**6-in-1 solar robot kit: product brief**

**Who and why**
- Children from 8 up, and the parents and schools who buy for them. They want to see sunlight do work without buying batteries.
- We sell the kit under our own brand in the euro area and have it made under contract.

**What it is**
- A snap-together teaching toy that builds a car, a puppy, an airboat, a plane on a stand, a windmill and a revolving plane. Each one moves in sunlight. One build at a time is enough.

**Targets**
- Volume: 300,000 kits a year.
- Supply: sunlight only, 1.5 V and 0.11 W in full sun.
- Drive: 0.18 mN·m at whatever turns, in every build.
- Car: at most 25 g, running on a smooth table.
- Airboat: floats in a basin with its drive clear of the water.
- Tallest build: at most 270 mm, moving parts included.
- Revolving plane: runs within a 300 mm square of table.
- Packing: no rigid piece longer than 150 mm.
- Building: no tools, and no push or pull by the child above 40 N. Joints still hold after 100 rebuilds.
- Aiming: the child tilts the solar panel by hand and it stays there, in every build.
- Safety: EN 71-1. No sharp ends exposed on the moving parts, and nothing that can hurt a finger.

**Cost**
- €3.50 ex works, packed, for a shelf price of €15.

**Maker**
- A contract toy factory with its own toolroom, assembly lines, printing, moulding and blow moulding. Nearby suppliers do die cutting, stamping, turning, springs, wire, die casting, motors and electronics.

---

**One drive for six builds**

The €3.50 settles the layout first. Six motors and six panels would make every build independent, but the child only needs one at a time. So I use one motor in one gearbox and one panel in one tilting module, and move both from build to build. Nearly everything else is plain moulding.

The supply is 1.5 V × 75 mA = 0.1125 W. A coreless motor, 4 mm across and 12 mm long, gives about 0.07 mN·m on that current and 12,000 rpm unloaded. Driving directly falls short of the 0.18 mN·m asked. One spur stage of 10 and 30 teeth would give 0.07 × 3 × 0.85 = 0.18 mN·m, with nothing left for friction in the shaft's seats. With 36 teeth it gives 0.07 × 3.6 × 0.85 = 0.21 mN·m and 3,333 rpm unloaded. A second 3:1 stage would help the car, but it would leave the propellers at 1,111 rpm at best, and thrust falls with the square of speed. One stage it is.

On the car's 18.6 mm wheels, 0.21 mN·m is 0.21 / 9.3 = 23 mN of push before friction, about an eighth of a 19 g car's weight. That is enough for a smooth table and little more. The shaft is 1 mm steel running directly in ABS. Even with the whole car on it, friction takes 0.19 N × 0.3 × 0.5 mm = 0.03 mN·m, so ball bearings would win back a seventh of the torque at most, which isn't worth their price.

The motor lies parallel to the output shaft, 6.92 mm above it, and the shaft leaves the egg-shaped gearbox at both ends. Set crosswise, the gearbox is the car's rear axle. Set lengthwise, it turns a propeller, a windmill hub or the puppy's tail. A right-angle drive would do the same with more pieces and more loss.

Two seats carry the shaft, 1.08 mm across and 30 mm apart. The hole in the nose is 1.4 mm, because a third close seat would bind on a slightly bowed shell. The pinion is 3.5 mm wide against the gear's 1.5 mm, so the shaft's end float never takes the gear out of mesh.

**Two bodies, not one**

I would like the boat's hull to serve the car too. But its skin, about 5,400 mm² of top and 300 × 21 mm of sides, weighs 12 g at 1 mm. In place of a chassis of about 2.5 g, that takes a 19 g car to more than 28 g, over the limit. So the car, the puppy and the boat's bow share a small chassis with 1.3 mm decks. The hull, 121 × 61 mm, floats one way up and is the stand for the two planes and the windmill the other way up. A slot runs through it for legs and for the panel's link. The slot has its own walls up to the rim, so water in it stays out of the hull.

Four legs do several jobs: the puppy's legs, three struts on the boat and the plane's stand. On the boat they lift the shaft 55.4 mm above the hull's lowest point. The propeller's radius is 27 mm and the rim stands at 27.4 mm, so the blade tips stay 1.0 mm above the rim's level.

The windmill's shaft stands at 27.4 + 120 + 8 = 155.4 mm on a 120 mm mast, and its blades reach 85 mm.

**The plane that flies round**

With a gear of 30 teeth I estimate 3 mN of pull for the revolving plane's propeller, so with 36 it keeps at least 3 × (3,333 / 4,000)² = 2.1 mN. At 98.5 mm from the mast that is 0.21 mN·m. The arm rests on the mast's round tip in a slightly larger cup, so it touches near the axis. Even if it rubbed at the tip's full 1.4 mm radius, about 0.27 N of weight would cost 0.27 × 0.3 × 1.4 = 0.11 mN·m. The panel rides on the arm with the motor, so no current has to cross the pivot.

Arm and counterweight in one piece would be 177 mm long, over the packing limit. I split them into a 130 mm arm and a push-in cup. Packing a steel weight costs money in every kit. Three one-cent coins from the child's home weigh 6.9 g and do the same.

**Joints a child takes apart**

Many joints are a 2.8 mm peg in a hole. A plain round hole 0.04 mm tight would stretch by 0.04 / 2.8 = 1.4%, about 33 MPa in ABS if the peg doesn't give. It would relax between rebuilds. So the sockets have facets and only every third one touches; the wall between them bends and springs back.

The grips are graded so that the right joint lets go. I estimate 9 N for a large wheel, 13 N for a propeller, 16 N for the gearbox on its belly socket, 25 N for a leg in its seat and 33 N for the mast. The small wheels need about 45 N and the adapters about 62 N on the shaft, so the factory presses them on. The front axle then clicks in and out of the chassis with both wheels in place.

The panel turns on a link with a sprung jaw at each end, 34 mm between pivots. Each jaw is bored 2.2 mm for a 2.4 mm bar. The 7 g module asks for 0.069 N × 34 mm = 2.3 mN·m, or about 2.5 with the link's own weight, and I estimate 8 mN·m of friction. Detents would hold harder, but only at fixed angles.

**Wires without plugs**

Connectors would add cost to every kit. Instead, each pole ends in a close-wound spring of 0.4 mm wire, and the child pinches a bared jumper between the coils. Two springs sit in the gearbox on the motor's leads, and two are soldered to the panel and lie in saddles, so a tug doesn't reach the solder. Two short jumpers and two long ones serve all builds. Swapping them reverses the motor, which the boat needs because its gearbox faces aft. Shade is the switch.

**Making 300,000**

There are 22 different ABS mouldings and two acetal gears. To keep the tools cheap I want two plates and no slides. So the hooks, the clips and most pivot bars have windows or slots through which the opposite half of the mould reaches them. Walls are mostly 1.0 to 1.3 mm with about 0.6° of draft.

The shaft and front axle are cut steel wire, knurled where gear or wheels are pressed on; the shaft also has a small collar that stops the gear. The panel sits on two die-cut foam pads. Motor, panel and jumpers are bought.

**Putting it together**

The factory presses the pinion on the motor, clicks the motor into its shell, lays in leads and springs, then the shaft with its gear and adapters, and presses on the wing shell. The solar module goes pads, panel with springs, frame. The child gets gearbox, module and front axle finished, and does the rest by hand. The shells are held by pins only, so they can be opened for repair.

**Check against the brief**

- Six builds from one kit: met. That each one moves in sunlight is to be tested.
- Supply: met, 1.5 V and 0.11 W.
- Drive of 0.18 mN·m: not shown yet. Friction in the shaft's seats takes up to 0.03 mN·m in the car, so with a gear of 30 teeth the wheels would get only about 0.15 mN·m. With 36 teeth they get 0.07 × 3.6 × 0.85 − 0.03 = 0.18 mN·m. That is only 2% over, on an estimated motor torque, so the torque at the wheels has to be measured. If it falls short, the motor must give more on the same 75 mA. A gear of this size could touch the wing shell's floor, so the window under it, 4.7 × 4.6 mm, reaches 0.7 mm past the gear toward the nose. The 36 teeth also cut the unloaded speed from 4,000 to 3,333 rpm, so the thrust has to be tested.
- Car: estimated at 19 g and able to run on a smooth table; both to be tested. The gearbox's belly clears the table by only 9.3 − 8 = 1.3 mm, so carpet stops it.
- Airboat: estimated to draw 8 mm, with the blade tips 28 mm above the hull's lowest point; to be tested. The gearbox is open through its slots, so a dunking gets in, and the motor has to be tested after one.
- Height: met, 240 mm of the 270 at the windmill's top blade.
- Revolving plane: its 256 mm circle fits the 300 mm square; that it turns is to be tested.
- Longest rigid piece: met, the mast at 130.6 mm of the 150.
- Hand force: over the 40 N on the puppy's rear legs, by estimate. Each grips twice, with its tang and with a peg in the fender's top, for up to 25 + 16 = 41 N. The fender's hole must be widened to guide only; that isn't in the model yet. Elsewhere a single joint takes 33 N at most. The boat's gearbox sits on three leg tips. If all three gripped, it would take 16 + 2 × 13 = 42 N to pull it off straight. So the two sockets under the wings are 0.2 mm wider at the mouth than their leg tips and guide them without gripping, which leaves 16 N and a little play. The gripping fits are finer than untuned moulding holds, so the toolroom tunes the core pins.
- 100 rebuilds: to be tested.
- Panel stays put: to be tested, above all on the puppy. It hops, so it runs with its link down on the chassis, and the child tilts the panel on the upper jaw alone. The module's weight lies about 5 mm from that bar and asks 0.069 N × 5 mm = 0.35 mN·m against 8 of friction, so a landing would have to multiply it more than twenty times to turn the panel. Elsewhere, 8 mN·m of friction against 2.5 should hold. On the revolving plane, raising the link also tips the arm, by about 9° for each 10°, so there too the child should aim on the upper jaw.
- EN 71-1: to be tested. Wheels and adapters cover the ends of the axle and shaft. An adapter that gripped the shaft over 0.9 mm would hold 31 N, so a child's 40 N could pull it off and bare a turning steel end. It grips over 1.8 mm, for about 2 × 31 = 62 N, and the factory clamps the wire close to the adapter while pressing, so that it stays straight. The bore is 0.015 mm tight on 1 mm, or 1.5%, so it will relax, and the grip has to be measured on aged parts. The small wheels have the same fit and start at 45 N, so losing a ninth lets a child bare the axle's end. Their 0.9 mm land must be longer before release. A propeller tip pushes with 0.214 / 27.5 = 7.8 mN, so I leave out guards.
- 300,000 kits a year: not shown. Cavities, cycle times and assembly hours have to be worked out with the factory.
- Cost: not costed, so the €3.50 stays open until the factory and its suppliers have quoted. The shared motor and panel, slide-free tools, spring terminals and borrowed coins serve it.

design.py (build123d, millimetres) builds the pieces and their assembly, and ends with product, the parts list, where each made piece names the folder of its shop programs. Its other words: bodies: what moves as one, the first standing still; joins: how the copies of a body hold; joints: a tree, each at 0 in the pose drawn; couples: gears, screws, belts and cables; cables: drawn only; order: each copy with the way it comes from, and how far; show: about six seconds of the product at work; yearly: how many are made in a year; spec: the ratings, loads, sizes and flows of such a product; drives: what moves each axis. Part 1 of 2:

FILE: design.py
"""6-in-1 solar kit: one set of mouldings, standing in each of its six builds."""

import functools
from math import acos, atan2, copysign, cos, degrees, hypot, pi, radians, sin, sqrt, tan

from build123d import *


# The kit's own fits
WALL = 1.1
DRAFT = 0.6
GRIP = 0.05  # hooks and clips, which give, are this much tight
PUSH = 0.03  # the seats of tangs are this much tight: about 25 N on and off
FACET_TIGHT, FACET_PLAY = 0.04, 0.01  # of a socket's facets: 15 to 35 N on a plain peg or the mast, 13 N on a pin
SEAM = 0.25  # the rebate that marks the seam of gearbox and solar module
PLAY = 0.2  # running fits
LEAD_IN = 0.3
LAND = 2.8  # how far a seat that grips runs without draft
PEG_D, PEG_L = 2.8, 3.5  # adapter pegs, leg tips, mast tip and the fin's bar
SOCKET_OUTER, SOCKET_DEPTH = 4.8, 4.3
PIN_D, PIN_L, PIN_BOSS_D = 1.4, 2.0, 3.2  # pins that close the gearbox and the solar module
PIVOT_D = 2.4  # bars that the link's jaws grip
TANG_W, TANG_T, TANG_L = 8.5, 5.0, 4.3  # the wide end of a leg
TANG_SEAT_L = TANG_L + 0.2
TANG_KEY = 1.0  # a front leg's tang has one corner cut off, so that it fits its own side of the chassis only
ROD_D, ROD_CHAMFER = 1.0, 0.15
ROD_BORE = ROD_D - 0.015  # gear, adapters and small wheels are pressed on once and stay
ROD_LAND, ADAPTER_LAND = 0.9, 1.8  # small wheels grip the wire on a short land; adapters on twice that, to stay on under a child's pull, so the wire is clamped beside them for the press
PEG_LAND, PEG_TIGHT = 1.2, 0.03  # an adapter's peg grips on a short land: a wheel or propeller comes off it before it leaves the wire
ROD_PLAY, PEG_PLAY = 0.03, 0.02  # beside these lands, bore and peg only guide
KNURL_L = 2.5  # straight knurls bite into the gear and the small wheels

# Gearbox: X along the shaft with the nose at -X, the seam at z = 0
EGG = [  # x, half width, height over the seam, depth under it
    (-18, 4.4, 4.4, 4.0), (-16, 6.6, 7.4, 5.2), (-13, 8.5, 9.9, 6.2), (-9, 9.8, 11.4, 6.8), (-4, 10.3, 12.0, 7.0),
    (1, 10.2, 11.7, 7.0), (6, 9.3, 10.4, 6.5), (10, 7.7, 8.4, 5.7), (14, 5.6, 5.9, 4.5), (18, 3.2, 3.2, 3.0)]
EGG_END = EGG[-1][0]
SHELL_WALL = 1.1
SHELL_PINS = [(x, side * y) for x, y in ((-11, 7.0), (15, 2.7)) for side in (1, -1)]
WING_SPAN, WING_W, WING_T, WING_SKIN = 46, 12, 2.4, 1.1
WING_SOCKET_Y, WING_SOCKET_Z, BELLY_Z = 18.5, -6.0, -8.0
ROUNDEL_Y, ROUNDEL_D = 14, 3.8
MODULE, PINION_TEETH, GEAR_TEETH, SHIFT, BACKLASH = 0.3, 10, 36, 0.3, 0.06  # the backlash comes off the gear's teeth
SHAFT_SEAT_D = ROD_D + 0.08  # two seats carry the shaft: the rib beside the gear, and the tail's wall
NOSE_HOLE_X, NOSE_HOLE_D = (-EGG_END - 1, 2 - EGG_END), ROD_D + 2 * PLAY  # the nose's wall stands clear of the shaft, and only backs it under a push
MESH_GAP = 0.02  # wherever the shaft lies in its seats, the centres are 6.88 to 6.96 and the contact ratio 1.25 or more
MOTOR_Z = MODULE * (PINION_TEETH + GEAR_TEETH) / 2 + MESH_GAP
MOTOR_D, MOTOR_L, MOTOR_SHAFT_D, MOTOR_SHAFT_L = 4.0, 12, 0.7, 4.4
MOTOR_SLOT_L, MOTOR_SLOT_Y = 11.6, (0.8, 2.4)
CRADLE_L, CRADLE_MOUTH = 8, 3.3  # the clip that holds the motor
PINION_X, PINION_W = -7.7, 3.5  # it runs clear of the motor's stop wherever the motor lies in its cradle
PINION_BORE_L = MOTOR_L / 2 + MOTOR_SHAFT_L + PINION_X  # blind: the motor's shaft bottoms in it
GEAR_X, GEAR_W, GEAR_HUB_D, GEAR_HUB_L = -8.0, 1.5, 3.0, 3.0
SHAFT_L = 46
GEAR_STOP_D, GEAR_STOP_L = 1.6, 0.6  # a collar on the shaft, which the gear is pressed against
ADAPTER_X, ADAPTER_SHOULDER, ADAPTER_L, FLANGE_D, FLANGE_Z, COLLAR_D = EGG_END + PLAY, 3.0, 7.8, 8.4, (0.7, 2.0), 5.2
SPRING_D, SPRING_WIRE, SPRING_COILS = 4.2, 0.4, 20  # wound close, with 0.7 N of initial tension
SPRING_L, COIL_R = (SPRING_COILS + 1) * SPRING_WIRE, (SPRING_D - SPRING_WIRE) / 2
TAIL_L, TAIL_BEND_R = 3.0, 0.8  # the wire's end, bent out along the axis to be soldered
SPRING_X, SPRING_Y, POCKET_L = 3.4, 5.7, 9.0  # the pocket leaves the coils room to part for a jumper
SLIT_X, SLIT_Y, BELLY_SLIT_Y = (6.2, 8.3), 4.2, 5.2
POCKET_WALL_X, POCKET_WALL_Y = (6.5, 11.3), (2.4, SPRING_Y - SPRING_D / 2 - PLAY)  # backs a spring as its jumper is pushed in, and keeps it off the shaft
FIN_BAR_X, FIN_BAR_Z, FIN_WINDOW_X, FIN_T, FIN_PRONG = 11.5, 6.2, (8.0, 14.8), 1.8, 1.9
FORK_W, FORK_H, FIN_BLADE_T = 4.8, 5.4, 1.3
FORK_GRIP, FORK_CATCH, FORK_RELIEF_L = 0.1, 0.2, 4.0  # tight on the bar, catch of each lip, and the slit; clicking on strains the prongs 1.6%

# Solar module: X toward the round nose, the seam at z = 0, the pivot under the origin
MODULE_X, MODULE_W, NOSE_R, HEEL_R = (-25, 28), 35, 15.5, 11
WINDOW_X, WINDOW_W = (-12.8, 18.8), 25.4
FRAME_H, FRAME_CROWN_R, FRAME_ROOM = 3.3, 480, 1.4
TRAY_DEEP, TRAY_SHALLOW, TRAY_RAMP_X, TRAY_ROUND = 5.4, 3.3, (2, 8), 4.5
CHANNEL_W, TRAY_PIVOT_Z, PIVOT_WINDOW = 4.7, -5.2, 6.8
PANEL_L, PANEL_W, PANEL_T, PANEL_DOME = 33.7, 27.5, 1.8, 1.1
PANEL_X = sum(WINDOW_X) / 2
PANEL_PLAY, DOME_PLAY = 0.3, 0.5  # on each side of the board, which is cut to 0.2, and of its resin
LAND_L, LAND_W, LAND_T = 3.5, 6, 0.1  # tinned lands on the panel's back
PAD_L, PAD_W, PAD_T, PAD_R, PAD_X = 6.5, 6.5, 1.0, 0.5, (-10.3, 12)
PANEL_Z = WALL - TRAY_SHALLOW + PAD_T
TERMINAL_Y, TERMINAL_Z, MODULE_SLIT_X, MODULE_SLIT_Y = 7.2, -1.0, (-18.2, -16.2), 4.5
PANEL_ROOM_X, PANEL_ROOM_Y = (PANEL_X - PANEL_L / 2 - PANEL_PLAY, PANEL_X + PANEL_L / 2 + PANEL_PLAY), PANEL_W / 2 + PANEL_PLAY
FRAME_PINS = [(x, side * y) for x, y in ((PANEL_ROOM_X[1] + PIN_BOSS_D / 2, 6.0), (-11, PANEL_ROOM_Y + PIN_BOSS_D / 2)) for side in (1, -1)]  # their bosses locate the panel
SADDLE_X = [(PANEL_ROOM_X[0] - 1, PANEL_ROOM_X[0]), (-20.6, -19.6)]  # a spring lies in a saddle on each side of its slit

# Panel link
LINK_L, LINK_KNEE, LINK_W, LINK_H, JAW_D = 34, (26.8, -3.7), 4.4, 3.2, 5.2
JAW_L, JAW_NECK = 5.0, 7.5  # a jaw keeps its height this far behind its bar, and has tapered into the beam by the second
JAW_GRIP = 0.2  # the jaws spring open by this much on their bars: 8 N mm of friction against the panel's 2.5, at 23 MPa
JAW_CATCH, LIP_L = 0.25, 0.5  # depth and length of each lip; clicking on strains the jaw 1.7%
RELIEF_L, RELIEF_W, RELIEF_END = 4.7, 1.6, 1.0  # the slit that lets a jaw open: its depth from the bar's centre, and its oval end

# Legs: the shoulder at the origin
LEG_L, LEG_W, ANKLE_W, ANKLE_T, TOE_L = 27.5, 11, 6, 4, 2
FRONT_LEAN, REAR_LEAN = 6.5, 3.5
LEG_STEP = 1.7  # a rear leg is cut back to here above the puppy's wing, so that it goes in after the gearbox
FRONT_TANG, REAR_TANG = (-TANG_W / 2, TANG_W / 2), (-LEG_STEP, TANG_W / 2)

# Chassis: X forward from the car's rear axle, z = 0 on the top of the wing that it grips
CHASSIS_Z, DECK_T, BLOCK_TOP = -3.6, 1.3, 4.2
SOCKET_ROOF = BLOCK_TOP - 1.6
BLOCK_L = TANG_W + 2 * WALL
REAR_BLOCK_X, REAR_SOCKET_Y, REAR_BLOCK_Y = 16.1, 12, (8.4, 15.6)
WHEELBASE, FRONT_SOCKET_Y, FRONT_BLOCK_Y = 35, 13.9, (6.0, 17.5)
HOOK_X, HOOK_Y = (13, 19), (4.4, (WING_W - GRIP) / 2)
CLIP_WINDOW_L, CLIP_Y, CLIP_T, CLIP_THROAT = 3.2, (8.1, 9.5), 0.9, 0.7  # two fingers under each fender's window let the front axle click in and out
AXLE_SEAT_D, FENDER_ROOF = ROD_D + PLAY, 1.8
BUMPER_X, BUMPER_Z, BUMPER_Y, BUMPER_LOW, BUMPER_SPLAY, BUMPER_HEEL_Y = 44.5, 5.8, 9.2, -2.2, 0.6, 11.8
HANGER_X, HANGER_Z = 27, -1.6  # the peg that carries the puppy's gearbox
AXLE_L = 43
SMALL_BORE = AXLE_L / 2 - FRONT_BLOCK_Y[1] - PLAY

# Wheels: the inner rim at z = 0
LARGE_WHEEL_D, LARGE_WHEEL_W, SMALL_WHEEL_D, SMALL_WHEEL_W = 18.6, 6.2, 15, 4.8
HUB_PEG_R, HUB_PEG_D, ROOT_W, ROOT_T = 5.4, 2.0, 4.4, 2.2
HUB_TURNS = (0, 120, 240)
AXLE_Z = (SMALL_WHEEL_D - LARGE_WHEEL_D) / 2
THROAT_Z = AXLE_Z - ROD_D / 2

# Hull: the rim at z = 0, the bow at -X
HULL_L, HULL_W, HULL_H, RIM_W, RIM_H, BOW_X, STERN_R = 121, 61, 27, 1.2, 2.0, -15, 15
HULL_WALL, SIDE_DRAFT, BOW_DRAFT, BILGE_R = 1.0, 7, 19, 10
CROWN_X, CROWN_ALONG_R, CROWN_ACROSS_R = 16, 330, 90
MAST_X, MAST_SEAT_Z, MAST_FOOT_D, MAST_FOOT_L = 2, HULL_H + 0.4, 5, 6.5
STAND_X, STRUT_X, SLOT_X, HULL_PIVOT_X, HULL_PIVOT_Z = 24.2, 34.2, 40, 47, 22
STRUT_Z = 7.5  # depth of the seats inside the hull
SIDE_STRUT_X, SIDE_STRUT_Z = STRUT_X + FRONT_LEAN - REAR_LEAN, STRUT_Z + BELLY_Z - WING_SOCKET_Z
POST_X, POST_Z, POST_TANG = -19.5, 10.5, 3.0

# Mast, arm and balance cup
MAST_L, MAST_D, MAST_BACK, MAST_BAYS = 120, (7.4, 10.4, 5.6), 0.6, 6
MAST_TIP_L = SOCKET_DEPTH - 0.2
ARM_X, ARM_W, ARM_T, ARM_FLANGE = (-44, 86), 14.6, 1.3, 5.0
HUMP_X, HUMP_H, HUMP_R = 22, 21, 9
ARM_SEAT_Z = 16.2  # the arm hangs on the mast's tip like a balance, with its weight 9 under the tip
ARM_SEAT_R, ARM_SEAT_DEPTH, ARM_SEAT_FLARE = 1.8, 2.2, 35  # the seat touches at one point and lets the arm tilt so far
ARM_PIVOT_X, ARM_PIVOT_Z, ARM_SLOT_X = -25.5, -1.4, (-31, -13)
ARM_OVER = (ARM_X[0] - 1, ARM_X[1] + 1)
TONGUE_L = 10.5
ARM_HOOK_X = [(ARM_X[0] + 2.5, ARM_X[0] + 8.5), (ARM_X[1] - 7.5, ARM_X[1] - 1.5)]
CUP_L, CUP_W, BOWL_L, BOWL_DEPTH, BOWL_W, BOWL_WALL = 47, 13, 41, 17.8, 8.8, 1.3
COIN_D, COIN_T, COINS = 16.25, 1.67, 3  # euro cents, which balance the arm to within 0.6 of the mast's axis

# Blades: stations of (radius, pitch in degrees), and outlines of (radius, across)
SPINNER_H, SPINNER_BAND, BLADE_T = 5.0, 3.0, 1.0
PROPELLER_PITCH = [(2, -26), (11, -32), (20, -26), (29, -20)]
PROPELLER_EDGE = [(3, 1.5), (7, 1.9), (16, 3.7), (24, 2.8), (27.5, 0)]
PADDLE_PITCH = [(2, -24), (11, -36), (20, -36), (29, -33)]
PADDLE_EDGE = [(3, 1.6), (7, 2.5), (16, 4.9), (23.5, 3.9), (27, 0)]
ROTOR_R = 85
SAIL_PITCH = [(9, 0), (24, -16), (55, -14), (ROTOR_R + 1, -11)]
SAIL_EDGE = [(10, -2.2), (14, -4.4), (ROTOR_R, -4.4), (ROTOR_R, 4.2), (27, 11.6), (10, 2.2)]
SAIL_Z = ROOT_T / 2 - 0.2
SAIL_CORNERS = [0, 6, 4.2, 4.8, 18, 0]
FIN_EDGE = [(-2.2, 1.2), (-2.6, 4), (1.5, 11.5), (8.5, 16.2), (13.4, 14.2), (13.4, 6.5), (10.2, -1.2)]


CUT = Mode.SUBTRACT
SIDES = (1, -1)


def about(middle, size):
    return middle - size / 2, middle + size / 2


def shifted(span, by):
    return span[0] + by, span[1] + by


def grown(span, by):
    return span[0] - by, span[1] + by


def on_side(side, span):
    return side * span[0], side * span[1]


def level(x, y, z):
    """A plane at the first height of z that looks toward the second."""
    return Plane((x, y, z[0]), x_dir=(1, 0, 0), z_dir=(0, 0, 1 if z[1] > z[0] else -1))


def block(x, y, z, draft=0.0, r=0.0, mode=Mode.ADD):
    """A rectangle over the spans x and y, raised from z[0] to z[1]; draft narrows it on the way, or widens it if negative."""
    length, width, height = abs(x[1] - x[0]), abs(y[1] - y[0]), abs(z[1] - z[0])
    if draft < 0:
        more = 2 * height * tan(radians(-draft))
        length, width, z = length + more, width + more, z[::-1]
    with BuildSketch(level(sum(x) / 2, sum(y) / 2, z)) as plan:
        RectangleRounded(length, width, r) if r else Rectangle(length, width)
    return extrude(plan.sketch, height, taper=abs(draft), mode=mode)


def post(x, y, z, d, draft=0.0, tip=0.0, mode=Mode.ADD):
    """An upright pin or boss from z[0] to z[1], with a chamfer of tip at its far end."""
    height = abs(z[1] - z[0])
    end = d / 2 - height * tan(radians(draft))
    top = [(end, height - tip), (end - tip, height)] if tip else [(end, height)]
    return turned(level(x, y, z), [(0, 0), (d / 2, 0), *top, (0, height)], mode)


def socket(x, y, z, d, lead=0.2):
    """A round hole with a lead-in, from its mouth at z[0] to z[1]."""
    depth = abs(z[1] - z[0])
    return turned(level(x, y, z), [(0, 0), (d / 2 + lead, 0), (d / 2, lead), (d / 2, depth), (0, depth)], CUT)


def grip_socket(x, y, z, d, flats=3, lead=0.2):
    """A faceted hole for a round pin of d, from its mouth at z[0] to z[1]. Only every third facet touches: the wall bends between these, so it grips lightly and springs back."""
    depth = abs(z[1] - z[0])
    with BuildPart() as bore:
        with BuildSketch(level(x, y, z)):
            RegularPolygon(d / 2 + FACET_PLAY + depth * tan(radians(DRAFT)), 3 * flats, major_radius=False)
        extrude(amount=depth, taper=DRAFT)
        with BuildSketch(level(x, y, z)):
            RegularPolygon((d - FACET_TIGHT) / 2, flats, major_radius=False)
        extrude(amount=depth, mode=Mode.INTERSECT)
    add(bore.part, mode=CUT)
    post(x, y, (z[0], z[0] + copysign(lead + d / 10, z[1] - z[0])), d + 2 * lead, 45, mode=CUT)


def rod_socket(depth, land=ROD_LAND):
    """A blind bore for a wire's end, from z = 0 upward: it guides the wire in, and grips it at the bottom."""
    socket(0, 0, (0, depth), ROD_BORE)
    socket(0, 0, (0, depth - land), ROD_D + ROD_PLAY)


def corner(x, y, size, z, mode=Mode.ADD):
    """A drafted diamond from z[0] to z[1], which fills or takes off size along both sides of a rectangle's corner at x, y."""
    with BuildSketch(level(x, y, z)) as plan:
        RegularPolygon(size, 4)
    return extrude(plan.sketch, abs(z[1] - z[0]), taper=DRAFT, mode=mode)


def turned(plane, points, mode=Mode.ADD):
    """A profile of (radius, height) revolved about the plane's normal."""
    with BuildSketch(Plane(plane.origin, x_dir=plane.x_dir, z_dir=-plane.y_dir)) as profile:
        Polygon(*points, align=None)
    return revolve(profile.sketch, Axis(plane.origin, plane.z_dir), mode=mode)


def rod(start, end, d, mode=Mode.ADD):
    way = Vector(end) - Vector(start)
    with BuildSketch(Plane(start, z_dir=way)) as section:
        Circle(d / 2)
    return extrude(section.sketch, way.length, mode=mode)


def side_profile(points, y, mode=Mode.ADD):
    """A polygon of (x, z), drawn out over the span y."""
    with BuildSketch(Plane.XZ.offset(-max(y))) as profile:
        Polygon(*points, align=None)
    return extrude(profile.sketch, abs(y[1] - y[0]), dir=(0, -1, 0), mode=mode)


def end_profile(points, x, mode=Mode.ADD):
    """A polygon of (y, z), drawn out over the span x."""
    with BuildSketch(Plane.YZ.offset(min(x))) as profile:
        Polygon(*points, align=None)
    return extrude(profile.sketch, abs(x[1] - x[0]), dir=(1, 0, 0), mode=mode)


# ---------------------------------------------------------------- gearbox


@functools.cache
def egg(side, wall=0.0):
    """The gearbox's skin for the upper (1) or the lower (-1) shell, or that skin taken in by wall."""
    sections = []
    for k, row in enumerate(EGG):
        before, after = EGG[max(k - 1, 0)], EGG[min(k + 1, len(EGG) - 1)]
        x = max(min(row[0], EGG_END - wall), wall - EGG_END)
        sizes = []
        for i in (1, 2 if side > 0 else 3):
            slope = (after[i] - before[i]) / (after[0] - before[0])
            sizes.append(row[i] + slope * (x - row[0]) - wall * hypot(1, 1.2 * slope))
        wide, high = sizes
        lean = copysign(tan(radians(1)), x) * (abs(row[0]) == EGG_END)  # draft of the end walls
        turns = [2 * pi * n / 16 for n in range(16)]
        sections.append(Wire([Edge.make_spline([(x + lean * high * cos(t), wide * sin(t), -side * high * cos(t)) for t in turns], periodic=True, parameters=list(range(17)))]))
    return Solid.make_loft(sections)


def spring_arch(side, x, r):
    """An arch of radius r over a terminal spring, open toward the seam, with draft on its far end."""
    with BuildPart() as arch:
        with BuildSketch(Plane.YZ.offset(x[0])):
            with Locations((side * SPRING_Y, SPRING_D / 2)):
                Circle(r)
                Rectangle(2 * r, 2 * r, align=(Align.CENTER, Align.MAX))
        extrude(amount=x[1] - x[0] + 1)
        split(bisect_by=Plane((x[1], 0, SPRING_D), z_dir=(-1, 0, -tan(radians(1)))))
    return arch.part


def nose_hole(mode=Mode.ADD):
    return rod((NOSE_HOLE_X[0], 0, 0), (NOSE_HOLE_X[1], 0, 0), NOSE_HOLE_D, mode)


def shaft_seats():
    rod((-EGG_END - 1, 0, 0), (EGG_END + 1, 0, 0), SHAFT_SEAT_D, CUT)
    nose_hole(CUT)


EAR_X = (SLIT_X[1], SPRING_X + POCKET_L + WALL)
POCKET_R = (SPRING_D + PLAY) / 2
EAR_R = POCKET_R + SHELL_WALL


def make_motor_shell():
    with BuildPart() as ears:
        for side in SIDES:
            add(spring_arch(side, EAR_X, EAR_R))
        fillet(ears.faces().group_by(Axis.X)[-1].edges().filter_by(lambda e: e.center().Z > -0.5), 0.9)
    with BuildPart() as room:
        add(egg(1, SHELL_WALL))
        for x, y in SHELL_PINS:
            post(x, y, (-1, 11), PIN_BOSS_D, -DRAFT, mode=CUT)
        block(about(0, CRADLE_L), about(0, 7), (MOTOR_Z - 2.1, 12), -DRAFT, mode=CUT)
        for end, width in ((-1, 3.6), (1, sum(POCKET_WALL_Y))):  # motor stops; the aft one ties the pockets' walls
            block(on_side(end, about((MOTOR_L + PLAY + WALL) / 2, WALL)), about(0, width), (MOTOR_Z + 0.7, 12), -DRAFT, mode=CUT)
        for side in SIDES:
            block(POCKET_WALL_X, on_side(side, POCKET_WALL_Y), (0.4, 12), -DRAFT, mode=CUT)
            for y in ((3.2, 5.1), (6.3, 11)):  # spring stop, slit for its tail; the inner half is one with the cradle
                block((SPRING_X - 1, SPRING_X), on_side(side, y), (0.4, 12), -DRAFT, mode=CUT)
        block((-13, -12), about(0, 5), (-1, 12), -DRAFT, mode=CUT)  # bearing rib beside the gear
        block(about(FIN_BAR_X, PEG_D), about(0, 7), (FIN_BAR_Z, 12), mode=CUT)
    with BuildPart() as seam:
        block(about(0, 3 * EGG_END), about(0, WING_SPAN), (-1, SEAM))
        add(egg(1, SEAM), mode=CUT)
    with BuildPart() as bar:
        rod((FIN_BAR_X, -3.3, FIN_BAR_Z), (FIN_BAR_X, 3.3, FIN_BAR_Z), PEG_D)
        fillet(bar.edges().filter_by(GeomType.CIRCLE), 1.2)
    with BuildPart() as shell:
        add(egg(1))
        add(seam.part, mode=CUT)
        add(ears.part)
        split(bisect_by=Plane.XY)
        add(room.part, mode=CUT)
        for side in SIDES:
            add(spring_arch(side, (SPRING_X, SPRING_X + POCKET_L), POCKET_R), mode=CUT)
            block(SLIT_X, on_side(side, (SLIT_Y, 12)), (0, 13), -DRAFT, mode=CUT)
            block(about(0, MOTOR_SLOT_L), on_side(side, MOTOR_SLOT_Y), (MOTOR_Z, 13), -DRAFT, mode=CUT)
        # The motor clicks in past two barbs, and the cradle grips it against its own torque
        rod((-MOTOR_L / 2, 0, MOTOR_Z), (MOTOR_L / 2, 0, MOTOR_Z), MOTOR_D - GRIP, CUT)
        barb = CRADLE_MOUTH / 2
        end_profile([(s * y, MOTOR_Z + z) for s in SIDES for y, z in [(barb, 0), (barb, -1.4), (barb + 0.6, -2.2)][::s]], about(0, CRADLE_L + 1), CUT)
        # Cockpit: two windows in the nose
        with BuildSketch(Plane.XY.offset(3)):
            with Locations((-11.7, 0)):
                Ellipse(3.3, 3.0)
                Rectangle(4, 7, align=(Align.MIN, Align.CENTER), mode=Mode.INTERSECT)
            with Locations((-14.5, 0)):
                RectangleRounded(2.4, 3.4, 0.5)
        extrude(amount=10, mode=CUT)
        block((-EGG_END, -14.5), about(0, 3.4), (6.9, 12), mode=CUT)
        # The fin's fork straddles a bar between two windows
        block(FIN_WINDOW_X, about(0, FIN_T + PLAY), (FIN_BAR_Z, 12), -DRAFT, mode=CUT)
        block(FIN_WINDOW_X, about(0, FIN_T + PLAY), (FIN_BAR_Z, 0), -DRAFT, mode=CUT)
        block((FIN_WINDOW_X[0], FIN_BAR_X - PEG_D / 2), about(0, 3.4), (5, 12), mode=CUT)
        add(bar.part)
        for x, y in SHELL_PINS:
            grip_socket(x, y, (0, PIN_L + 0.3), PIN_D)
        shaft_seats()
    return shell.part


def make_wing_shell():
    with BuildPart() as room:
        add(egg(-1, SHELL_WALL))
        for x, y in SHELL_PINS:
            post(x, y, (1, -8), PIN_BOSS_D - 0.6, -DRAFT, mode=CUT)
        post(0, 0, (BELLY_Z + SOCKET_DEPTH + 1, -8), SOCKET_OUTER, -DRAFT, mode=CUT)
        for side in SIDES:
            block((SPRING_X + 0.5, SPRING_X + 1.5), on_side(side, (4, 11)), (1, -8), -DRAFT, mode=CUT)  # bears on the spring
        block((-13, -12), about(0, 5), (1, -8), -DRAFT, mode=CUT)
    with BuildPart() as wings:
        block(about(0, WING_W), about(0, WING_SPAN), (0, -WING_T), r=4.5)
        block(about(0, WING_W - 2), about(0, WING_SPAN - 2), (-WING_SKIN, -WING_T), r=3.5, mode=CUT)
        block(EAR_X, about(0, 2 * (SPRING_Y + EAR_R)), (0, -1.2), r=0.9)
    with BuildPart() as shell:
        add(egg(-1))
        split(bisect_by=Plane.XY, keep=Keep.BOTTOM)
        add(wings.part)
        post(0, 0, (-6.2, BELLY_Z), SOCKET_OUTER + 0.3, 3)
        add(room.part, mode=CUT)
        grip_socket(0, 0, (BELLY_Z, BELLY_Z + SOCKET_DEPTH), PEG_D)
        for side in SIDES:
            post(0, side * WING_SOCKET_Y, (-WING_SKIN, WING_SOCKET_Z), SOCKET_OUTER + 0.1, DRAFT)
            post(0, side * WING_SOCKET_Y, (WING_SOCKET_Z, WING_SOCKET_Z + SOCKET_DEPTH), PEG_D + PLAY, DRAFT, mode=CUT)  # only guides a leg's tip
            post(0, side * ROUNDEL_Y, (0, -0.15), ROUNDEL_D, 30, mode=CUT)
            block(SLIT_X, on_side(side, (BELLY_SLIT_Y, 12)), (0, -9), -DRAFT, mode=CUT)
        block((-10.2, -5.5), about(0, 4.6), (-4, -9), mode=CUT)  # room for the gear
        block((8.5, 10.5), about(0, 4.6), (-2, -9), mode=CUT)
        for x, y in SHELL_PINS:
            post(x, y, (0, PIN_L), PIN_D, tip=0.2)
        shaft_seats()
    return shell.part


def teeth(count, shift, thinned=0.0):
    """A spur gear's outline with a tooth on +X: 20 degree involute flanks, radial inside the base circle."""
    pitch_r, pressure = MODULE * count / 2, radians(20)
    base, tip, root = pitch_r * cos(pressure), pitch_r + MODULE * (1 + shift), pitch_r - MODULE * (1.25 - shift)
    half = (MODULE * (pi / 2 + 2 * shift * tan(pressure)) - thinned) / (2 * pitch_r) + tan(pressure) - pressure

    def flank(r, side, turn):
        roll = acos(min(base / r, 1))
        angle = turn + side * (half - tan(roll) + roll)
        return r * cos(angle), r * sin(angle)

    with BuildSketch() as outline:
        with BuildLine():
            for k in range(count):
                turn, ahead = 2 * pi * k / count, 2 * pi * (k + 1) / count
                for side in SIDES:
                    Line(flank(root, side, turn), flank(base, side, turn))
                    Spline(*(flank(base + (tip - base) * (n / 4) ** 2, side, turn) for n in range(5)))
                Line(flank(tip, -1, turn), flank(tip, 1, turn))
                Line(flank(root, 1, turn), flank(root, -1, ahead))
        make_face()
    return outline.sketch


def make_pinion():
    with BuildPart() as pinion:
        extrude(teeth(PINION_TEETH, SHIFT), PINION_W, dir=(0, 0, 1))
        grip_socket(0, 0, (0, PINION_BORE_L), MOTOR_SHAFT_D, lead=0.15)
    return pinion.part


def make_gear():
    with BuildPart() as gear:
        extrude(teeth(GEAR_TEETH, -SHIFT, BACKLASH), GEAR_W, dir=(0, 0, 1))
        post(0, 0, (GEAR_W, GEAR_HUB_L), GEAR_HUB_D, DRAFT)
        socket(0, 0, (0, GEAR_HUB_L), ROD_BORE, 0.15)
    return gear.part


def steel_rod(length):
    with BuildPart() as wire:
        Cylinder(ROD_D / 2, length)
        chamfer(wire.edges().filter_by(GeomType.CIRCLE), ROD_CHAMFER)
    return wire.part


def make_output_shaft():
    """The nose end is +Z. It is plain up to the knurl beside the collar, so the gear's bore reaches its seat unharmed."""
    with BuildPart() as shaft:
        add(steel_rod(SHAFT_L))
        post(0, 0, (-GEAR_X, -GEAR_X - GEAR_STOP_L), GEAR_STOP_D, tip=0.2)
    return shaft.part


def make_front_axle():
    return steel_rod(AXLE_L)


def adapter(steps):
    """A collar of the given steps and a round-ended peg that grips beside its shoulder, bored for the output shaft."""
    facets, land_end = PEG_D - FACET_TIGHT, ADAPTER_SHOULDER + PEG_LAND
    land, pilot = (facets + PEG_TIGHT) / 2, (facets - PEG_PLAY) / 2
    with BuildPart() as piece:
        turned(Plane.XY, [(0, 0), *steps, (land, ADAPTER_SHOULDER), (land, land_end), (pilot, land_end + LEAD_IN), (pilot, ADAPTER_L), (0, ADAPTER_L)])
        fillet(piece.edges().sort_by(Axis.Z)[-1], 0.9)
        rod_socket(SHAFT_L / 2 - ADAPTER_X, ADAPTER_LAND)
    return piece.part


def make_large_adapter():
    back, front = FLANGE_Z
    return adapter([(1.7, 0), (1.8, back), (FLANGE_D / 2, back), (FLANGE_D / 2 - 0.05, front), (2.1, front), (2.0, ADAPTER_SHOULDER)])


def make_small_adapter():
    return adapter([(COLLAR_D / 2, 0), (COLLAR_D / 2 - 0.1, 1.2), (2.1, 1.2), (2.0, ADAPTER_SHOULDER)])


def make_motor_can():
    with BuildPart() as can:
        Cylinder(MOTOR_D / 2, MOTOR_L, align=(Align.CENTER, Align.CENTER, Align.MAX))
        chamfer(can.edges().filter_by(GeomType.CIRCLE), 0.2)
        Hole(MOTOR_SHAFT_D / 2 + 0.02, MOTOR_L - 2)
    return can.part


def make_motor_rotor():
    with BuildPart() as rotor:
        post(0, 0, (2.05 - MOTOR_L, MOTOR_SHAFT_L), MOTOR_SHAFT_D, tip=0.1)
    return rotor.part


def make_terminal_spring():
    """The close coils are drawn as a tube; the tail leaves the first of them at +X and runs along -Z."""
    first_coil, sunk = 0.55 * SPRING_WIRE, 0.01  # the tail's end lies just inside the tube
    with BuildPart() as spring:
        with BuildSketch():
            Circle(SPRING_D / 2)
            Circle(SPRING_D / 2 - SPRING_WIRE, mode=CUT)
        extrude(amount=SPRING_L)
        with BuildLine() as tail:
            FilletPolyline((COIL_R, -TAIL_BEND_R, -TAIL_L), (COIL_R, -TAIL_BEND_R, first_coil), (COIL_R, 0.1, first_coil), radius=TAIL_BEND_R)
        with BuildSketch(Plane(tail.line @ 0, z_dir=tail.line % 0)):
            Circle((SPRING_WIRE - sunk) / 2)
        sweep(path=tail.line)
    return spring.part


# ---------------------------------------------------------------- solar module


def module_plan(inset=0.0):
    with BuildSketch() as plan:
        with Locations((sum(MODULE_X) / 2, 0)):
            Rectangle(MODULE_X[1] - MODULE_X[0] - 2 * inset, MODULE_W - 2 * inset)
        fillet(plan.vertices().group_by(Axis.X)[-1], NOSE_R - inset)
        fillet(plan.vertices().group_by(Axis.X)[0], HEEL_R - inset)
    return plan.sketch


def wire_slits(z):
    for side in SIDES:
        block(MODULE_SLIT_X, on_side(side, (MODULE_SLIT_Y, MODULE_W)), z, -DRAFT, mode=CUT)


@functools.cache
def tub(inset=0.0):
    """The tray's outside, or that taken in by inset: deep under the terminals, shallow toward the nose."""
    with BuildPart() as body:
        extrude(module_plan(inset), inset - TRAY_DEEP)
        fillet(body.edges().group_by(Axis.Z)[0], TRAY_ROUND - inset)
        (start, end), step = TRAY_RAMP_X, TRAY_DEEP - TRAY_SHALLOW
        side_profile([(2 * start - end, inset - TRAY_DEEP - step), (end, inset - TRAY_SHALLOW), (30, inset - TRAY_SHALLOW), (30, -9)], about(0, 40), CUT)
    return body.part


def saddles(x):
    """A rib over the span x on each side of the channel, notched for a terminal spring. Its top leads the panel and the spring in."""
    with BuildPart() as ribs:
        for side in SIDES:
            block(x, on_side(side, (CHANNEL_W / 2 + 0.5, TERMINAL_Y + POCKET_R + WALL)), (-6, 0), DRAFT)
        chamfer(ribs.edges().group_by(Axis.Z)[-1].filter_by(Axis.Y).group_by(Axis.X)[-1], LEAD_IN)
        with BuildSketch(Plane.YZ.offset(x[0] - 1)):
            with Locations(*[(side * TERMINAL_Y, TERMINAL_Z + POCKET_R - SPRING_D / 2) for side in SIDES]):
                Circle(POCKET_R)
                Rectangle(2 * POCKET_R, SPRING_D, align=(Align.CENTER, Align.MIN))
        extrude(amount=x[1] - x[0] + 2, mode=CUT)
    return ribs.part


def make_tray():
    rail = CHANNEL_W / 2 + WALL
    with BuildPart() as room:
        add(tub(WALL))
        block((-30, TRAY_RAMP_X[1] + 1), about(0, 2 * rail), (WALL - TRAY_SHALLOW, -6), mode=CUT)  # the channel's roof carries the pads
        for x, y in FRAME_PINS:
            post(x, y, (-6, 0), PIN_BOSS_D, DRAFT, tip=LEAD_IN, mode=CUT)
        for x in SADDLE_X:
            add(saddles(x), mode=CUT)
    with BuildPart() as tray:
        add(tub())
        add(room.part, mode=CUT)
        low, high = -TRAY_DEEP - 0.5, -TRAY_SHALLOW - 0.5
        for side in SIDES:
            side_profile([(-21, 0.5 - TRAY_DEEP), (-20, low), (-3.5, low), (-1.5, -7.2), (1.5, -7.2), (TRAY_RAMP_X[1] + 1, high), (22, high),
                          (23, 0.5 - TRAY_SHALLOW), (TRAY_RAMP_X[1] - 1, 0.5 - TRAY_SHALLOW)], on_side(side, (CHANNEL_W / 2, rail - 0.1)))
            side_profile([(-7, 0.5 - TRAY_DEEP), (-6, low), (TRAY_RAMP_X[0], low), (TRAY_RAMP_X[1], high), (20, high), (21, 0.5 - TRAY_SHALLOW),
                          (TRAY_RAMP_X[1], 0.5 - TRAY_SHALLOW), (TRAY_RAMP_X[0], 0.5 - TRAY_DEEP)], about(side * 7.15, 0.9))  # bead between the slots
        block((-30, TRAY_RAMP_X[1] + 1), about(0, CHANNEL_W), (-TRAY_SHALLOW, -8), mode=CUT)
        block(about(0, 2 * PIVOT_WINDOW), about(0, CHANNEL_W), (0, -8), mode=CUT)
        rod((0, -rail + 0.5, TRAY_PIVOT_Z), (0, rail - 0.5, TRAY_PIVOT_Z), PIVOT_D)
        with BuildSketch():  # slots in the floor
            with Locations((12, 0)):
                SlotOverall(7, 2.6)
            with Locations((-20, 0)):
                SlotOverall(4.6, 3.4)
            with Locations((-10, 0)):
                Circle(1.7)
            for side in SIDES:
                with Locations((6.5, side * 5.6)):
                    Rectangle(25, 1.6)
                with Locations((5.5, side * 9.4)):
                    Rectangle(23, 3)
                with Locations((-9, side * 8.5)):
                    Rectangle(2.2, 8)
        extrude(amount=-8, mode=CUT)
        wire_slits((0, -8))
        for x, y in FRAME_PINS:
            grip_socket(x, y, (0, -PIN_L - 0.1), PIN_D)
    return tray.part


def make_panel_frame():
    with BuildPart() as room:
        extrude(module_plan(WALL), FRAME_ROOM)
        chamfer(room.edges().group_by(Axis.Z)[-1], 0.7)
        block(about(PANEL_X, PANEL_L), about(0, PANEL_W), (PANEL_Z + PANEL_T, 3), mode=CUT)  # lip that traps the panel
        for x, y in FRAME_PINS:
            post(x, y, (0, 3), PIN_BOSS_D - 0.6, mode=CUT)
        for side in SIDES:
            block(SADDLE_X[1], about(side * TERMINAL_Y, 3), (TERMINAL_Z + SPRING_D / 2 + 0.1, 3), mode=CUT)  # keeps a spring in its saddles
    with BuildPart() as seam:
        extrude(module_plan(-1), SEAM)
        extrude(module_plan(SEAM), SEAM, mode=CUT)
    with BuildPart() as frame:
        extrude(module_plan(), FRAME_H + 1)
        with BuildSketch(Plane.XZ):
            with BuildLine():
                ends = FRAME_H - 30**2 / (2 * FRAME_CROWN_R)
                ThreePointArc((-30, ends), (0, FRAME_H), (30, ends))
                Polyline((30, ends), (30, -1), (-30, -1), (-30, ends))
            make_face()
        extrude(amount=MODULE_W, both=True, mode=Mode.INTERSECT)
        fillet(frame.faces().sort_by(Axis.Z)[-1].edges(), 2.1)
        add(room.part, mode=CUT)
        add(seam.part, mode=CUT)
        block(WINDOW_X, about(0, WINDOW_W), (PANEL_Z + PANEL_T, FRAME_H + 1), -9, r=1.4, mode=CUT)
        wire_slits((0, 5))
        for x, y in FRAME_PINS:
            post(x, y, (0, -PIN_L + 0.1), PIN_D, tip=0.2)
    return frame.part


def make_solar_panel():
    with BuildPart() as panel:
        block(about(0, PANEL_L), about(0, PANEL_W), (0, PANEL_T), r=0.5)
        block(about(0, WINDOW_X[1] - WINDOW_X[0] - 2 * DOME_PLAY), about(0, WINDOW_W - 2 * DOME_PLAY), (PANEL_T, PANEL_T + PANEL_DOME), r=1.4)  # resin over the cells
        fillet(panel.edges().group_by(Axis.Z)[-1], PANEL_DOME - 0.1)
        for side in SIDES:
            block(shifted((0, LAND_L), 0.1 - PANEL_L / 2), about(side * TERMINAL_Y, LAND_W), (0, -LAND_T))
    return panel.part


def make_pad():
    with BuildPart() as pad:
        block(about(0, PAD_L), about(0, PAD_W), (0, PAD_T), r=PAD_R)
    return pad.part


def jaw_mouth(bar, grip, catch, relief, reach):
    """The bore of a spanner jaw at the origin, its mouth, which flares toward +X, and the relief slit behind it."""
    bore, mouth = bar - grip, bar - 2 * catch
    throat = sqrt(bore**2 - mouth**2) / 2 + LIP_L
    with BuildSketch() as opening:
        Circle(bore / 2)
        with Locations((RELIEF_END - relief, 0)):
            Ellipse(RELIEF_END, RELIEF_W / 2)
            Rectangle(relief - RELIEF_END, RELIEF_W, align=(Align.MIN, Align.CENTER))
        Polygon(*[(x, s * y) for s in (-1, 1) for x, y in [(0, mouth / 2), (throat, mouth / 2), (reach, mouth / 2 + 0.45 * (reach - throat))][::-s]], align=None)
    return opening.sketch


FOOT_ANGLE = degrees(atan2(LINK_KNEE[1], LINK_KNEE[0]))
HEAD_ANGLE = degrees(atan2(-LINK_KNEE[1], LINK_L - LINK_KNEE[0]))


def make_panel_link():
    jaws = [Location((0, 0), 180 + FOOT_ANGLE), Location((LINK_L, 0), HEAD_ANGLE)]
    mouth = jaw_mouth(PIVOT_D, JAW_GRIP, JAW_CATCH, RELIEF_L, JAW_D / 2 + 0.2)
    foot, knee, head = Vector(0, 0), Vector(LINK_KNEE), Vector(LINK_L, 0)
    out, back = knee.normalized(), (knee - head).normalized()
    with BuildSketch() as beam:
        with BuildLine():
            FilletPolyline(foot + out * JAW_L, knee, head + back * JAW_L, radius=5)
            offset(amount=LINK_H / 2)
        make_face()
    with BuildSketch() as groove:
        with Locations(out * (knee.length + JAW_NECK - 1) / 2):
            SlotOverall(knee.length - JAW_NECK - 1, LINK_H - 2, rotation=FOOT_ANGLE)
    with BuildPart() as link:
        with BuildSketch():
            add(beam.sketch)
            with Locations(*jaws):
                Circle(JAW_D / 2)
                Polygon(*[(x, s * y) for s in SIDES for x, y in [(0, JAW_D / 2), (-JAW_L, JAW_D / 2), (-JAW_NECK, LINK_H / 2 - 0.2)][::s]], align=None)
                add(mouth, mode=CUT)
        extrude(amount=LINK_W / 2, both=True)
        for side in SIDES:
            extrude(groove.sketch.moved(Pos(0, 0, side * 0.8)), LINK_W, dir=(0, 0, side), mode=CUT)
    return link.part


# ---------------------------------------------------------------- chassis, wheels and legs


def seat_plan(x, y, tang=FRONT_TANG, more=0.0):
    """The spans of the seat for a tang whose leg stands at x, y, wider all round by more."""
    return grown(shifted(tang, x), more - PUSH / 2), about(y, TANG_T - PUSH + 2 * more)


def tang_seat(x, y, z, tang=FRONT_TANG):
    """The seat that grips a leg's tang: a lead-in from its mouth at z[0], then a straight land."""
    plan, land = seat_plan(x, y, tang), z[1] - copysign(LAND, z[1] - z[0])
    block(*plan, (land, z[0]), -3, mode=CUT)
    block(*plan, (land, z[1]), mode=CUT)


def clip_window(side, mode=Mode.ADD):
    """The window in a fender, down to the barbs of the axle's clip."""
    return block(about(WHEELBASE, CLIP_WINDOW_L), on_side(side, grown(CLIP_Y, 0.1)), (AXLE_Z + 0.1, BLOCK_TOP + 1), -DRAFT, mode=mode)


def wing_hooks(x, z):
    """Two ledges under the edges of a wing whose top lies at z, each with the window that forms it."""
    ledge = z - WING_T + GRIP
    for side in SIDES:
        block(x, on_side(side, (HOOK_Y[0], HOOK_Y[1] + 0.5)), (ledge, ledge - 1.2), DRAFT)
        block(x, on_side(side, HOOK_Y), (ledge, z + 3), -DRAFT, mode=CUT)


def hoop_line():
    """The bumper's centre line. Its feet turn outward before they run back"""
    corners = [(BUMPER_HEEL_Y, BUMPER_LOW), (BUMPER_Y + BUMPER_SPLAY, BUMPER_LOW), (BUMPER_Y, BUMPER_Z)]
    return FilletPolyline(*[(BUMPER_X, s * y, z) for s in SIDES for y, z in corners[::s]], radius=[1.7, 2.6, 2.6, 1.7])

def make_chassis():
    rear, front = about(REAR_BLOCK_X, BLOCK_L), about(WHEELBASE, BLOCK_L)
    seat_top = CHASSIS_Z + TANG_SEAT_L
    with BuildPart() as blocks:
        for side in SIDES:
            block(rear, on_side(side, REAR_BLOCK_Y), (CHASSIS_Z, BLOCK_TOP - 0.4), DRAFT, r=1.2)
        fillet(blocks.faces().group_by(Axis.Z)[-1].edges(), 1.0)
    with BuildPart() as fenders:
        for side in SIDES:
            block(front, on_side(side, FRONT_BLOCK_Y), (CHASSIS_Z, BLOCK_TOP), DRAFT)
        fillet(fenders.edges().group_by(Axis.Z)[-1].filter_by(Axis.Y), 3.4)
        fillet(fenders.faces().filter_by(lambda f: abs(f.center().Y) > FRONT_BLOCK_Y[1] - 0.2).edges().filter_by(lambda e: e.center().Z > CHASSIS_Z + 0.1), 0.8)
    with BuildPart() as chassis:
        add(blocks.part)
        add(fenders.part)
        block((rear[0] + 0.2, rear[1] - 0.2), about(0, 2 * REAR_BLOCK_Y[0] + 1), (0, DECK_T))
        block((rear[1] - 1, front[1] - 0.1), about(0, 2 * FRONT_BLOCK_Y[0] + 1.2), (0, DECK_T))
        block((front[1] - WALL, front[1] - 0.1), about(0, 2 * FRONT_BLOCK_Y[0] + 1), (0, -2.4), 1)
        for side in SIDES:
            guide = on_side(side, (HOOK_Y[1], REAR_BLOCK_Y[0] + 0.5))
            block(HOOK_X, guide, (0, -WING_T + GRIP - 1.2), DRAFT)
            block((WING_SPAN / 2 + 0.2, front[0] + 0.5), on_side(side, (FRONT_BLOCK_Y[0] - 0.4, FRONT_BLOCK_Y[0] + 0.6)), (0, -2), 1)
            # Sockets for the puppy's front legs, each with a key in one corner
            y = side * REAR_SOCKET_Y
            tang_seat(REAR_BLOCK_X, y, (CHASSIS_Z, seat_top))
            block(*seat_plan(REAR_BLOCK_X, y, more=-0.1), (seat_top, SOCKET_ROOF), DRAFT, mode=CUT)
            corner(REAR_BLOCK_X - TANG_W / 2, y + side * TANG_T / 2, TANG_KEY - PLAY / 2, (SOCKET_ROOF, CHASSIS_Z))
            block(about(REAR_BLOCK_X, 3), about(side * (REAR_SOCKET_Y - 0.6), 1.6), (2, BLOCK_TOP + 1), mode=CUT)
            # Sockets for its rear legs, and the hollows of each fender
            y = side * FRONT_SOCKET_Y
            tang_seat(WHEELBASE, y, (CHASSIS_Z, seat_top), REAR_TANG)
            block(*seat_plan(WHEELBASE, y, REAR_TANG, -0.1), (seat_top, SOCKET_ROOF), 20, mode=CUT)
            grip_socket(WHEELBASE, y, (seat_top, BLOCK_TOP), PEG_D, lead=0.15)
            block((front[0] + WALL, WHEELBASE - LEG_STEP - WALL), about(y, TANG_T), (CHASSIS_Z, FENDER_ROOF), DRAFT, mode=CUT)
            hollow = on_side(side, (FRONT_BLOCK_Y[0] + WALL, CLIP_Y[1] + 1))
            block(about(WHEELBASE, TANG_W - 0.2), hollow, (CHASSIS_Z, FENDER_ROOF), DRAFT, mode=CUT)
        # The front axle runs under the heads of six open slots, and clicks in and out past the barbs of two clips
        with BuildSketch(Plane.XZ):
            with Locations((WHEELBASE, AXLE_Z)):
                Circle(AXLE_SEAT_D / 2)
                Rectangle(AXLE_SEAT_D, 4, align=(Align.CENTER, Align.MAX))
        extrude(amount=FRONT_BLOCK_Y[1] + 1, both=True, mode=CUT)
        barb = [(CLIP_WINDOW_L / 2, AXLE_Z + 0.1), (CLIP_THROAT / 2, THROAT_Z), (CLIP_THROAT / 2, THROAT_Z - 0.3), (1.0, CHASSIS_Z)]
        for side in SIDES:
            block(about(WHEELBASE, CLIP_WINDOW_L + 2 * CLIP_T + 0.2), on_side(side, CLIP_Y), (FENDER_ROOF, CHASSIS_Z), DRAFT)
            clip_window(side, CUT)
            side_profile([(WHEELBASE + s * x, z) for s in SIDES for x, z in barb[::s]], on_side(side, grown(CLIP_Y, 0.1)), CUT)
        wing_hooks(HOOK_X, 0)
        block(about(WHEELBASE, 4), about(0, 3), (-1, 3), mode=CUT)
        post(HANGER_X, 0, (0, HANGER_Z), SOCKET_OUTER - 0.6, 2)
        post(HANGER_X, 0, (HANGER_Z, HANGER_Z - PEG_L), PEG_D, tip=PEG_L - LAND)
        post(HANGER_X, 0, (DECK_T, -1), 1.8, mode=CUT)
        # Bumper: its top bar is the link's pivot
        with BuildLine() as hoop:
            hoop_line()
        with BuildSketch(Plane(hoop.line @ 0, z_dir=hoop.line % 0)):
            Circle(PIVOT_D / 2)
        sweep(path=hoop.line)
        for side in SIDES:
            heel = (BUMPER_X, side * BUMPER_HEEL_Y, BUMPER_LOW)
            with Locations(heel):
                Sphere(PIVOT_D / 2 + 0.1)
            rod(heel, (front[1] - 0.6, *heel[1:]), PIVOT_D - 0.2)
            block((front[1] - 0.4, BUMPER_X - 1.6), about(heel[1], WALL), (BUMPER_LOW, CHASSIS_Z), DRAFT)
            block((front[1] - 0.4, BUMPER_X + 0.9), on_side(side, (CHANNEL_W / 2, CHANNEL_W / 2 + 1.2)), (BUMPER_Z, -2.9), DRAFT)
    return chassis.part


def wheel(d, width, cap_d, groove_d, groove_depth, inside):
    """A rim, open toward -Z, and a face with a ring groove round a domed cap."""
    r = d / 2
    with BuildPart() as disc:
        with BuildSketch(Plane.XZ):
            with BuildLine():
                face, floor = width, width - groove_depth
                Polyline((0, inside), (cap_d / 2 - 0.8, floor - WALL), (groove_d / 2 + 0.4, floor - WALL), (r - 1.3, floor - WALL + 0.5),
                         (r - 1.2, 0), (r, 0), (r, ROOT_T), (r - 0.06, face - 0.8))
                RadiusArc((r - 0.06, face - 0.8), (r - 0.9, face), -0.9)
                Polyline((r - 0.9, face), (groove_d / 2 + 0.4, face), (groove_d / 2, floor), (cap_d / 2, floor))
                TangentArc((0, face), (cap_d / 2, floor), tangent=(1, 0))
                Line((0, face), (0, inside))
            make_face()
        revolve(axis=Axis.Z)
    return disc.part


def make_large_wheel():
    with BuildPart() as large:
        add(wheel(LARGE_WHEEL_D, LARGE_WHEEL_W, 8.4, 11.4, 1.2, 4.4))
        post(0, 0, (0, 4.6), SOCKET_OUTER, -DRAFT)
        with BuildSketch(Plane.XY.offset(ROOT_T + 0.2)):  # spokes
            with PolarLocations(SOCKET_OUTER / 2 - 0.2, 6, start_angle=30):
                Rectangle(LARGE_WHEEL_D / 2 - SOCKET_OUTER / 2 - 0.6, 1.0, align=(Align.MIN, Align.CENTER))
        extrude(amount=2.2)
        grip_socket(0, 0, (0, ADAPTER_L - ADAPTER_SHOULDER + PLAY), PEG_D)
        # Three pegs and three notches make it the windmill's hub
        for turn in HUB_TURNS:
            x, y = HUB_PEG_R * cos(radians(turn)), HUB_PEG_R * sin(radians(turn))
            post(x, y, (ROOT_T, 4.4), HUB_PEG_D + 1.0, -2)
            post(x, y, (ROOT_T, 0), HUB_PEG_D, tip=LEAD_IN)
        with BuildSketch():
            with PolarLocations(LARGE_WHEEL_D / 2, 3):
                Rectangle(4, ROOT_W + 0.1)
        extrude(amount=ROOT_T, mode=CUT)
        for turn in HUB_TURNS:
            post(-5.9 * cos(radians(turn)), -5.9 * sin(radians(turn)), (LARGE_WHEEL_W, 3), 2.9, 1, mode=CUT)
    return large.part


def make_small_wheel():
    with BuildPart() as small:
        add(wheel(SMALL_WHEEL_D, SMALL_WHEEL_W, 6, 7.6, 0.6, 3.3))
        post(0, 0, (0, 3.6), 3.2, -DRAFT)
        rod_socket(SMALL_BORE)
        with BuildSketch():
            with PolarLocations(4.2, 3):
                SlotOverall(3.4, 1.8, rotation=90)
        extrude(amount=SMALL_WHEEL_W, mode=CUT)
    return small.part


def leg(lean, rear):
    """Lies on its open back: it runs from the shoulder along -Y, leans toward +X, and shows its round face to +Z."""
    ankle = LEG_L - TOE_L

    def section(down, width, thick, r, inset=0.0):
        with BuildSketch(Plane.XZ.offset(down)) as cut:
            with Locations((lean * min(down / ankle, 1), 0)):
                if inset:
                    Polygon(*[(s * x, z) for s in (-1, 1) for x, z in [(width / 2 - inset - 0.45, thick / 2 - inset), (width / 2 - inset + 0.1, -3)][::-s]], align=None)
                else:
                    Rectangle(width, thick)
            if r:
                fillet(cut.vertices().group_by(Axis.Y)[-1], r)
        return cut.sketch

    tang = REAR_TANG if rear else FRONT_TANG
    ledge = HANGER_Z + BELLY_Z - CHASSIS_Z - PLAY  # lies under the puppy's wing
    with BuildPart() as hollow:
        loft([section(WALL, LEG_W - 0.25, TANG_T, 0, WALL), section(ankle - 0.5, ANKLE_W, ANKLE_T, 0, WALL)], ruled=True)
        if rear:
            block((-LEG_W, WALL - LEG_STEP), (ledge - WALL, 1), (4, -4), DRAFT, mode=CUT)
    with BuildPart() as piece:
        loft([section(0, LEG_W, TANG_T, 2.2), section(ankle, ANKLE_W, ANKLE_T, 1.8), section(LEG_L, 3.8, 3.2, 1.4)], ruled=True)
        add(hollow.part, mode=CUT)
        if rear:
            block((-LEG_W, -LEG_STEP), (ledge, 1), (4, -4), mode=CUT)
        rod((lean, -LEG_L, 0), (lean, -LEG_L - PEG_L, 0), PEG_D)
        fillet(piece.edges().sort_by(Axis.Y)[0], 1.1)
        with BuildSketch(Plane.XZ) as plan:
            with Locations((sum(tang) / 2, 0)):
                Rectangle(tang[1] - tang[0], TANG_T)
            if not rear:
                chamfer(plan.vertices().sort_by(Axis((0, 0, 0), (1, 1, 0)))[-1], TANG_KEY)
        extrude(amount=-TANG_L)
        chamfer(piece.edges().group_by(Axis.Y)[-1], LEAD_IN)
        block(grown(tang, -WALL), (0.1, TANG_L - WALL if rear else TANG_L + 1), (-TANG_T / 2, TANG_T / 2 - WALL), DRAFT, mode=CUT)
        if rear:
            rod((0, TANG_L - 0.5, 0), (0, BLOCK_TOP - CHASSIS_Z, 0), PEG_D)  # shows in the fender's top, and keeps the leg leaning aft
            chamfer(piece.edges().sort_by(Axis.Y)[-1], LEAD_IN)
    return piece.part


def make_front_leg_right():
    return leg(FRONT_LEAN, False)


def make_front_leg_left():
    return mirror(make_front_leg_right(), Plane.YZ)


def make_rear_leg_left():
    return leg(REAR_LEAN, True)


def make_rear_leg_right():
    return mirror(make_rear_leg_left(), Plane.YZ)


def make_fin():
    """Its fork clicks over the gearbox's bar, or onto the large adapter as the puppy's tail. A slit frees the aft prong, so both give alike."""
    mouth = jaw_mouth(PEG_D, FORK_GRIP, FORK_CATCH, FORK_RELIEF_L, 2.6)
    with BuildPart() as fin:
        with BuildSketch():
            with BuildLine():
                Spline(*FIN_EDGE)
                Polyline(FIN_EDGE[-1], (4.4, -1.4), (2.0, 0.2), FIN_EDGE[0])  # its heel stops on the tail cone
            make_face()
        extrude(amount=FIN_BLADE_T / 2, both=True)
        fillet(fin.edges().filter_by(GeomType.BSPLINE), 0.45)
        block(about(0, FORK_W), (-FIN_PRONG, FORK_H), about(0, FIN_T), r=0.3)
        with BuildSketch():
            add(mouth, rotation=-90)
            with Locations((FORK_W / 2 + 0.5, 0)):
                SlotOverall(2 * FORK_RELIEF_L + 1, 1, rotation=90)
        extrude(amount=FIN_T, both=True, mode=CUT)
    return fin.part


# ---------------------------------------------------------------- propellers and windmill blades


def twisted(stations, z, half, thick, pull=1):
    """A blade's stock along +X, twisted about the height z."""
    return Solid.make_loft([cambered(r, pitch, z, half, thick, pull) for r, pitch in stations])


def cambered(r, pitch, z, half, thick, pull):
    """A blade's section: arched on the side toward which it pulls, pull x Z, and flat on the other."""
    place = Plane((r, 0, z), x_dir=(0, cos(radians(pitch)), sin(radians(pitch))), z_dir=(1, 0, 0))
    low, high = -pull * BLADE_T / 2, pull * (BLADE_T / 2 - 0.2)
    corners = [(half, high), (half, low), (-half, low), (-half, high)]
    return place * Wire([*Wire.make_polygon(corners, close=False).edges(), Edge.make_three_point_arc(corners[-1], (0, low + pull * thick), corners[0])])


def airscrew(pitch, edge, half, pull):
    with BuildPart() as blade:
        add(twisted(pitch, SPINNER_BAND / 2, half, 1.2, pull))
        with BuildSketch():
            with BuildLine():
                Spline(*edge, *[(r, -y) for r, y in edge[-2::-1]])
                Line(edge[0], (edge[0][0], -edge[0][1]))
            make_face()
        extrude(amount=12, both=True, mode=Mode.INTERSECT)
    with BuildPart() as screw:
        with BuildSketch(Plane.XZ):
            with BuildLine():
                recess, nose = ADAPTER_SHOULDER - FLANGE_Z[1], (PEG_D / 2 + 0.4, SPINNER_H)
                Polyline(nose, (0, SPINNER_H), (0, recess), (2.3, recess), (2.4, 0), (FLANGE_D / 2, 0), (FLANGE_D / 2, SPINNER_BAND))
                RadiusArc((FLANGE_D / 2, SPINNER_BAND), nose, -3.4)
            make_face()
        revolve(axis=Axis.Z)
        with PolarLocations(0, 2):
            add(blade.part)
        grip_socket(0, 0, (recess, SPINNER_H), PEG_D)
    return screw.part


def make_propeller():
    return airscrew(PROPELLER_PITCH, PROPELLER_EDGE, 7, pull=1)


def make_boat_propeller():
    return airscrew(PADDLE_PITCH, PADDLE_EDGE, 12, pull=-1)


def make_windmill_blade():
    """Drawn on its hub: the rotor's axis is Z."""
    with BuildPart() as blade:
        add(twisted(SAIL_PITCH, SAIL_Z, 16, 1.5))
        with BuildSketch() as planform:
            Polygon(*SAIL_EDGE, align=None)
            for corner, r in zip(SAIL_EDGE, SAIL_CORNERS):
                if r:
                    fillet(planform.vertices().sort_by_distance(corner)[0], r)
        extrude(amount=12, both=True, mode=Mode.INTERSECT)
        with BuildSketch():  # root, and the rib that runs out into the blade
            with Locations((HUB_PEG_R, 0)):
                Circle(ROOT_W / 2)
                Rectangle(5.4, ROOT_W, align=(Align.MIN, Align.CENTER))
            Polygon((10, -1.2), (24, -0.5), (24, 0.5), (10, 1.2), align=None)
        extrude(amount=ROOT_T)
        grip_socket(HUB_PEG_R, 0, (ROOT_T, 0), HUB_PEG_D)
    return blade.part


# ---------------------------------------------------------------- hull, mast, arm and cup


def hull_plan(z, inset):
    """The hull's outline at a height, inset from the rim and leaning in with the wall."""
    side, bow = (inset + z * tan(radians(draft)) for draft in (SIDE_DRAFT, BOW_DRAFT))
    half, transom = HULL_W / 2 - side, HULL_L / 2 - side
    with BuildSketch(Plane.XY.offset(z)) as plan:
        with BuildLine():
            EllipticalCenterArc((BOW_X, 0), BOW_X + HULL_L / 2 - bow, half, start_angle=90, arc_size=180)
            FilletPolyline((BOW_X, -half), (transom, -half), (transom, half), (BOW_X, half), radius=STERN_R - side)
        make_face()
    return plan.sketch
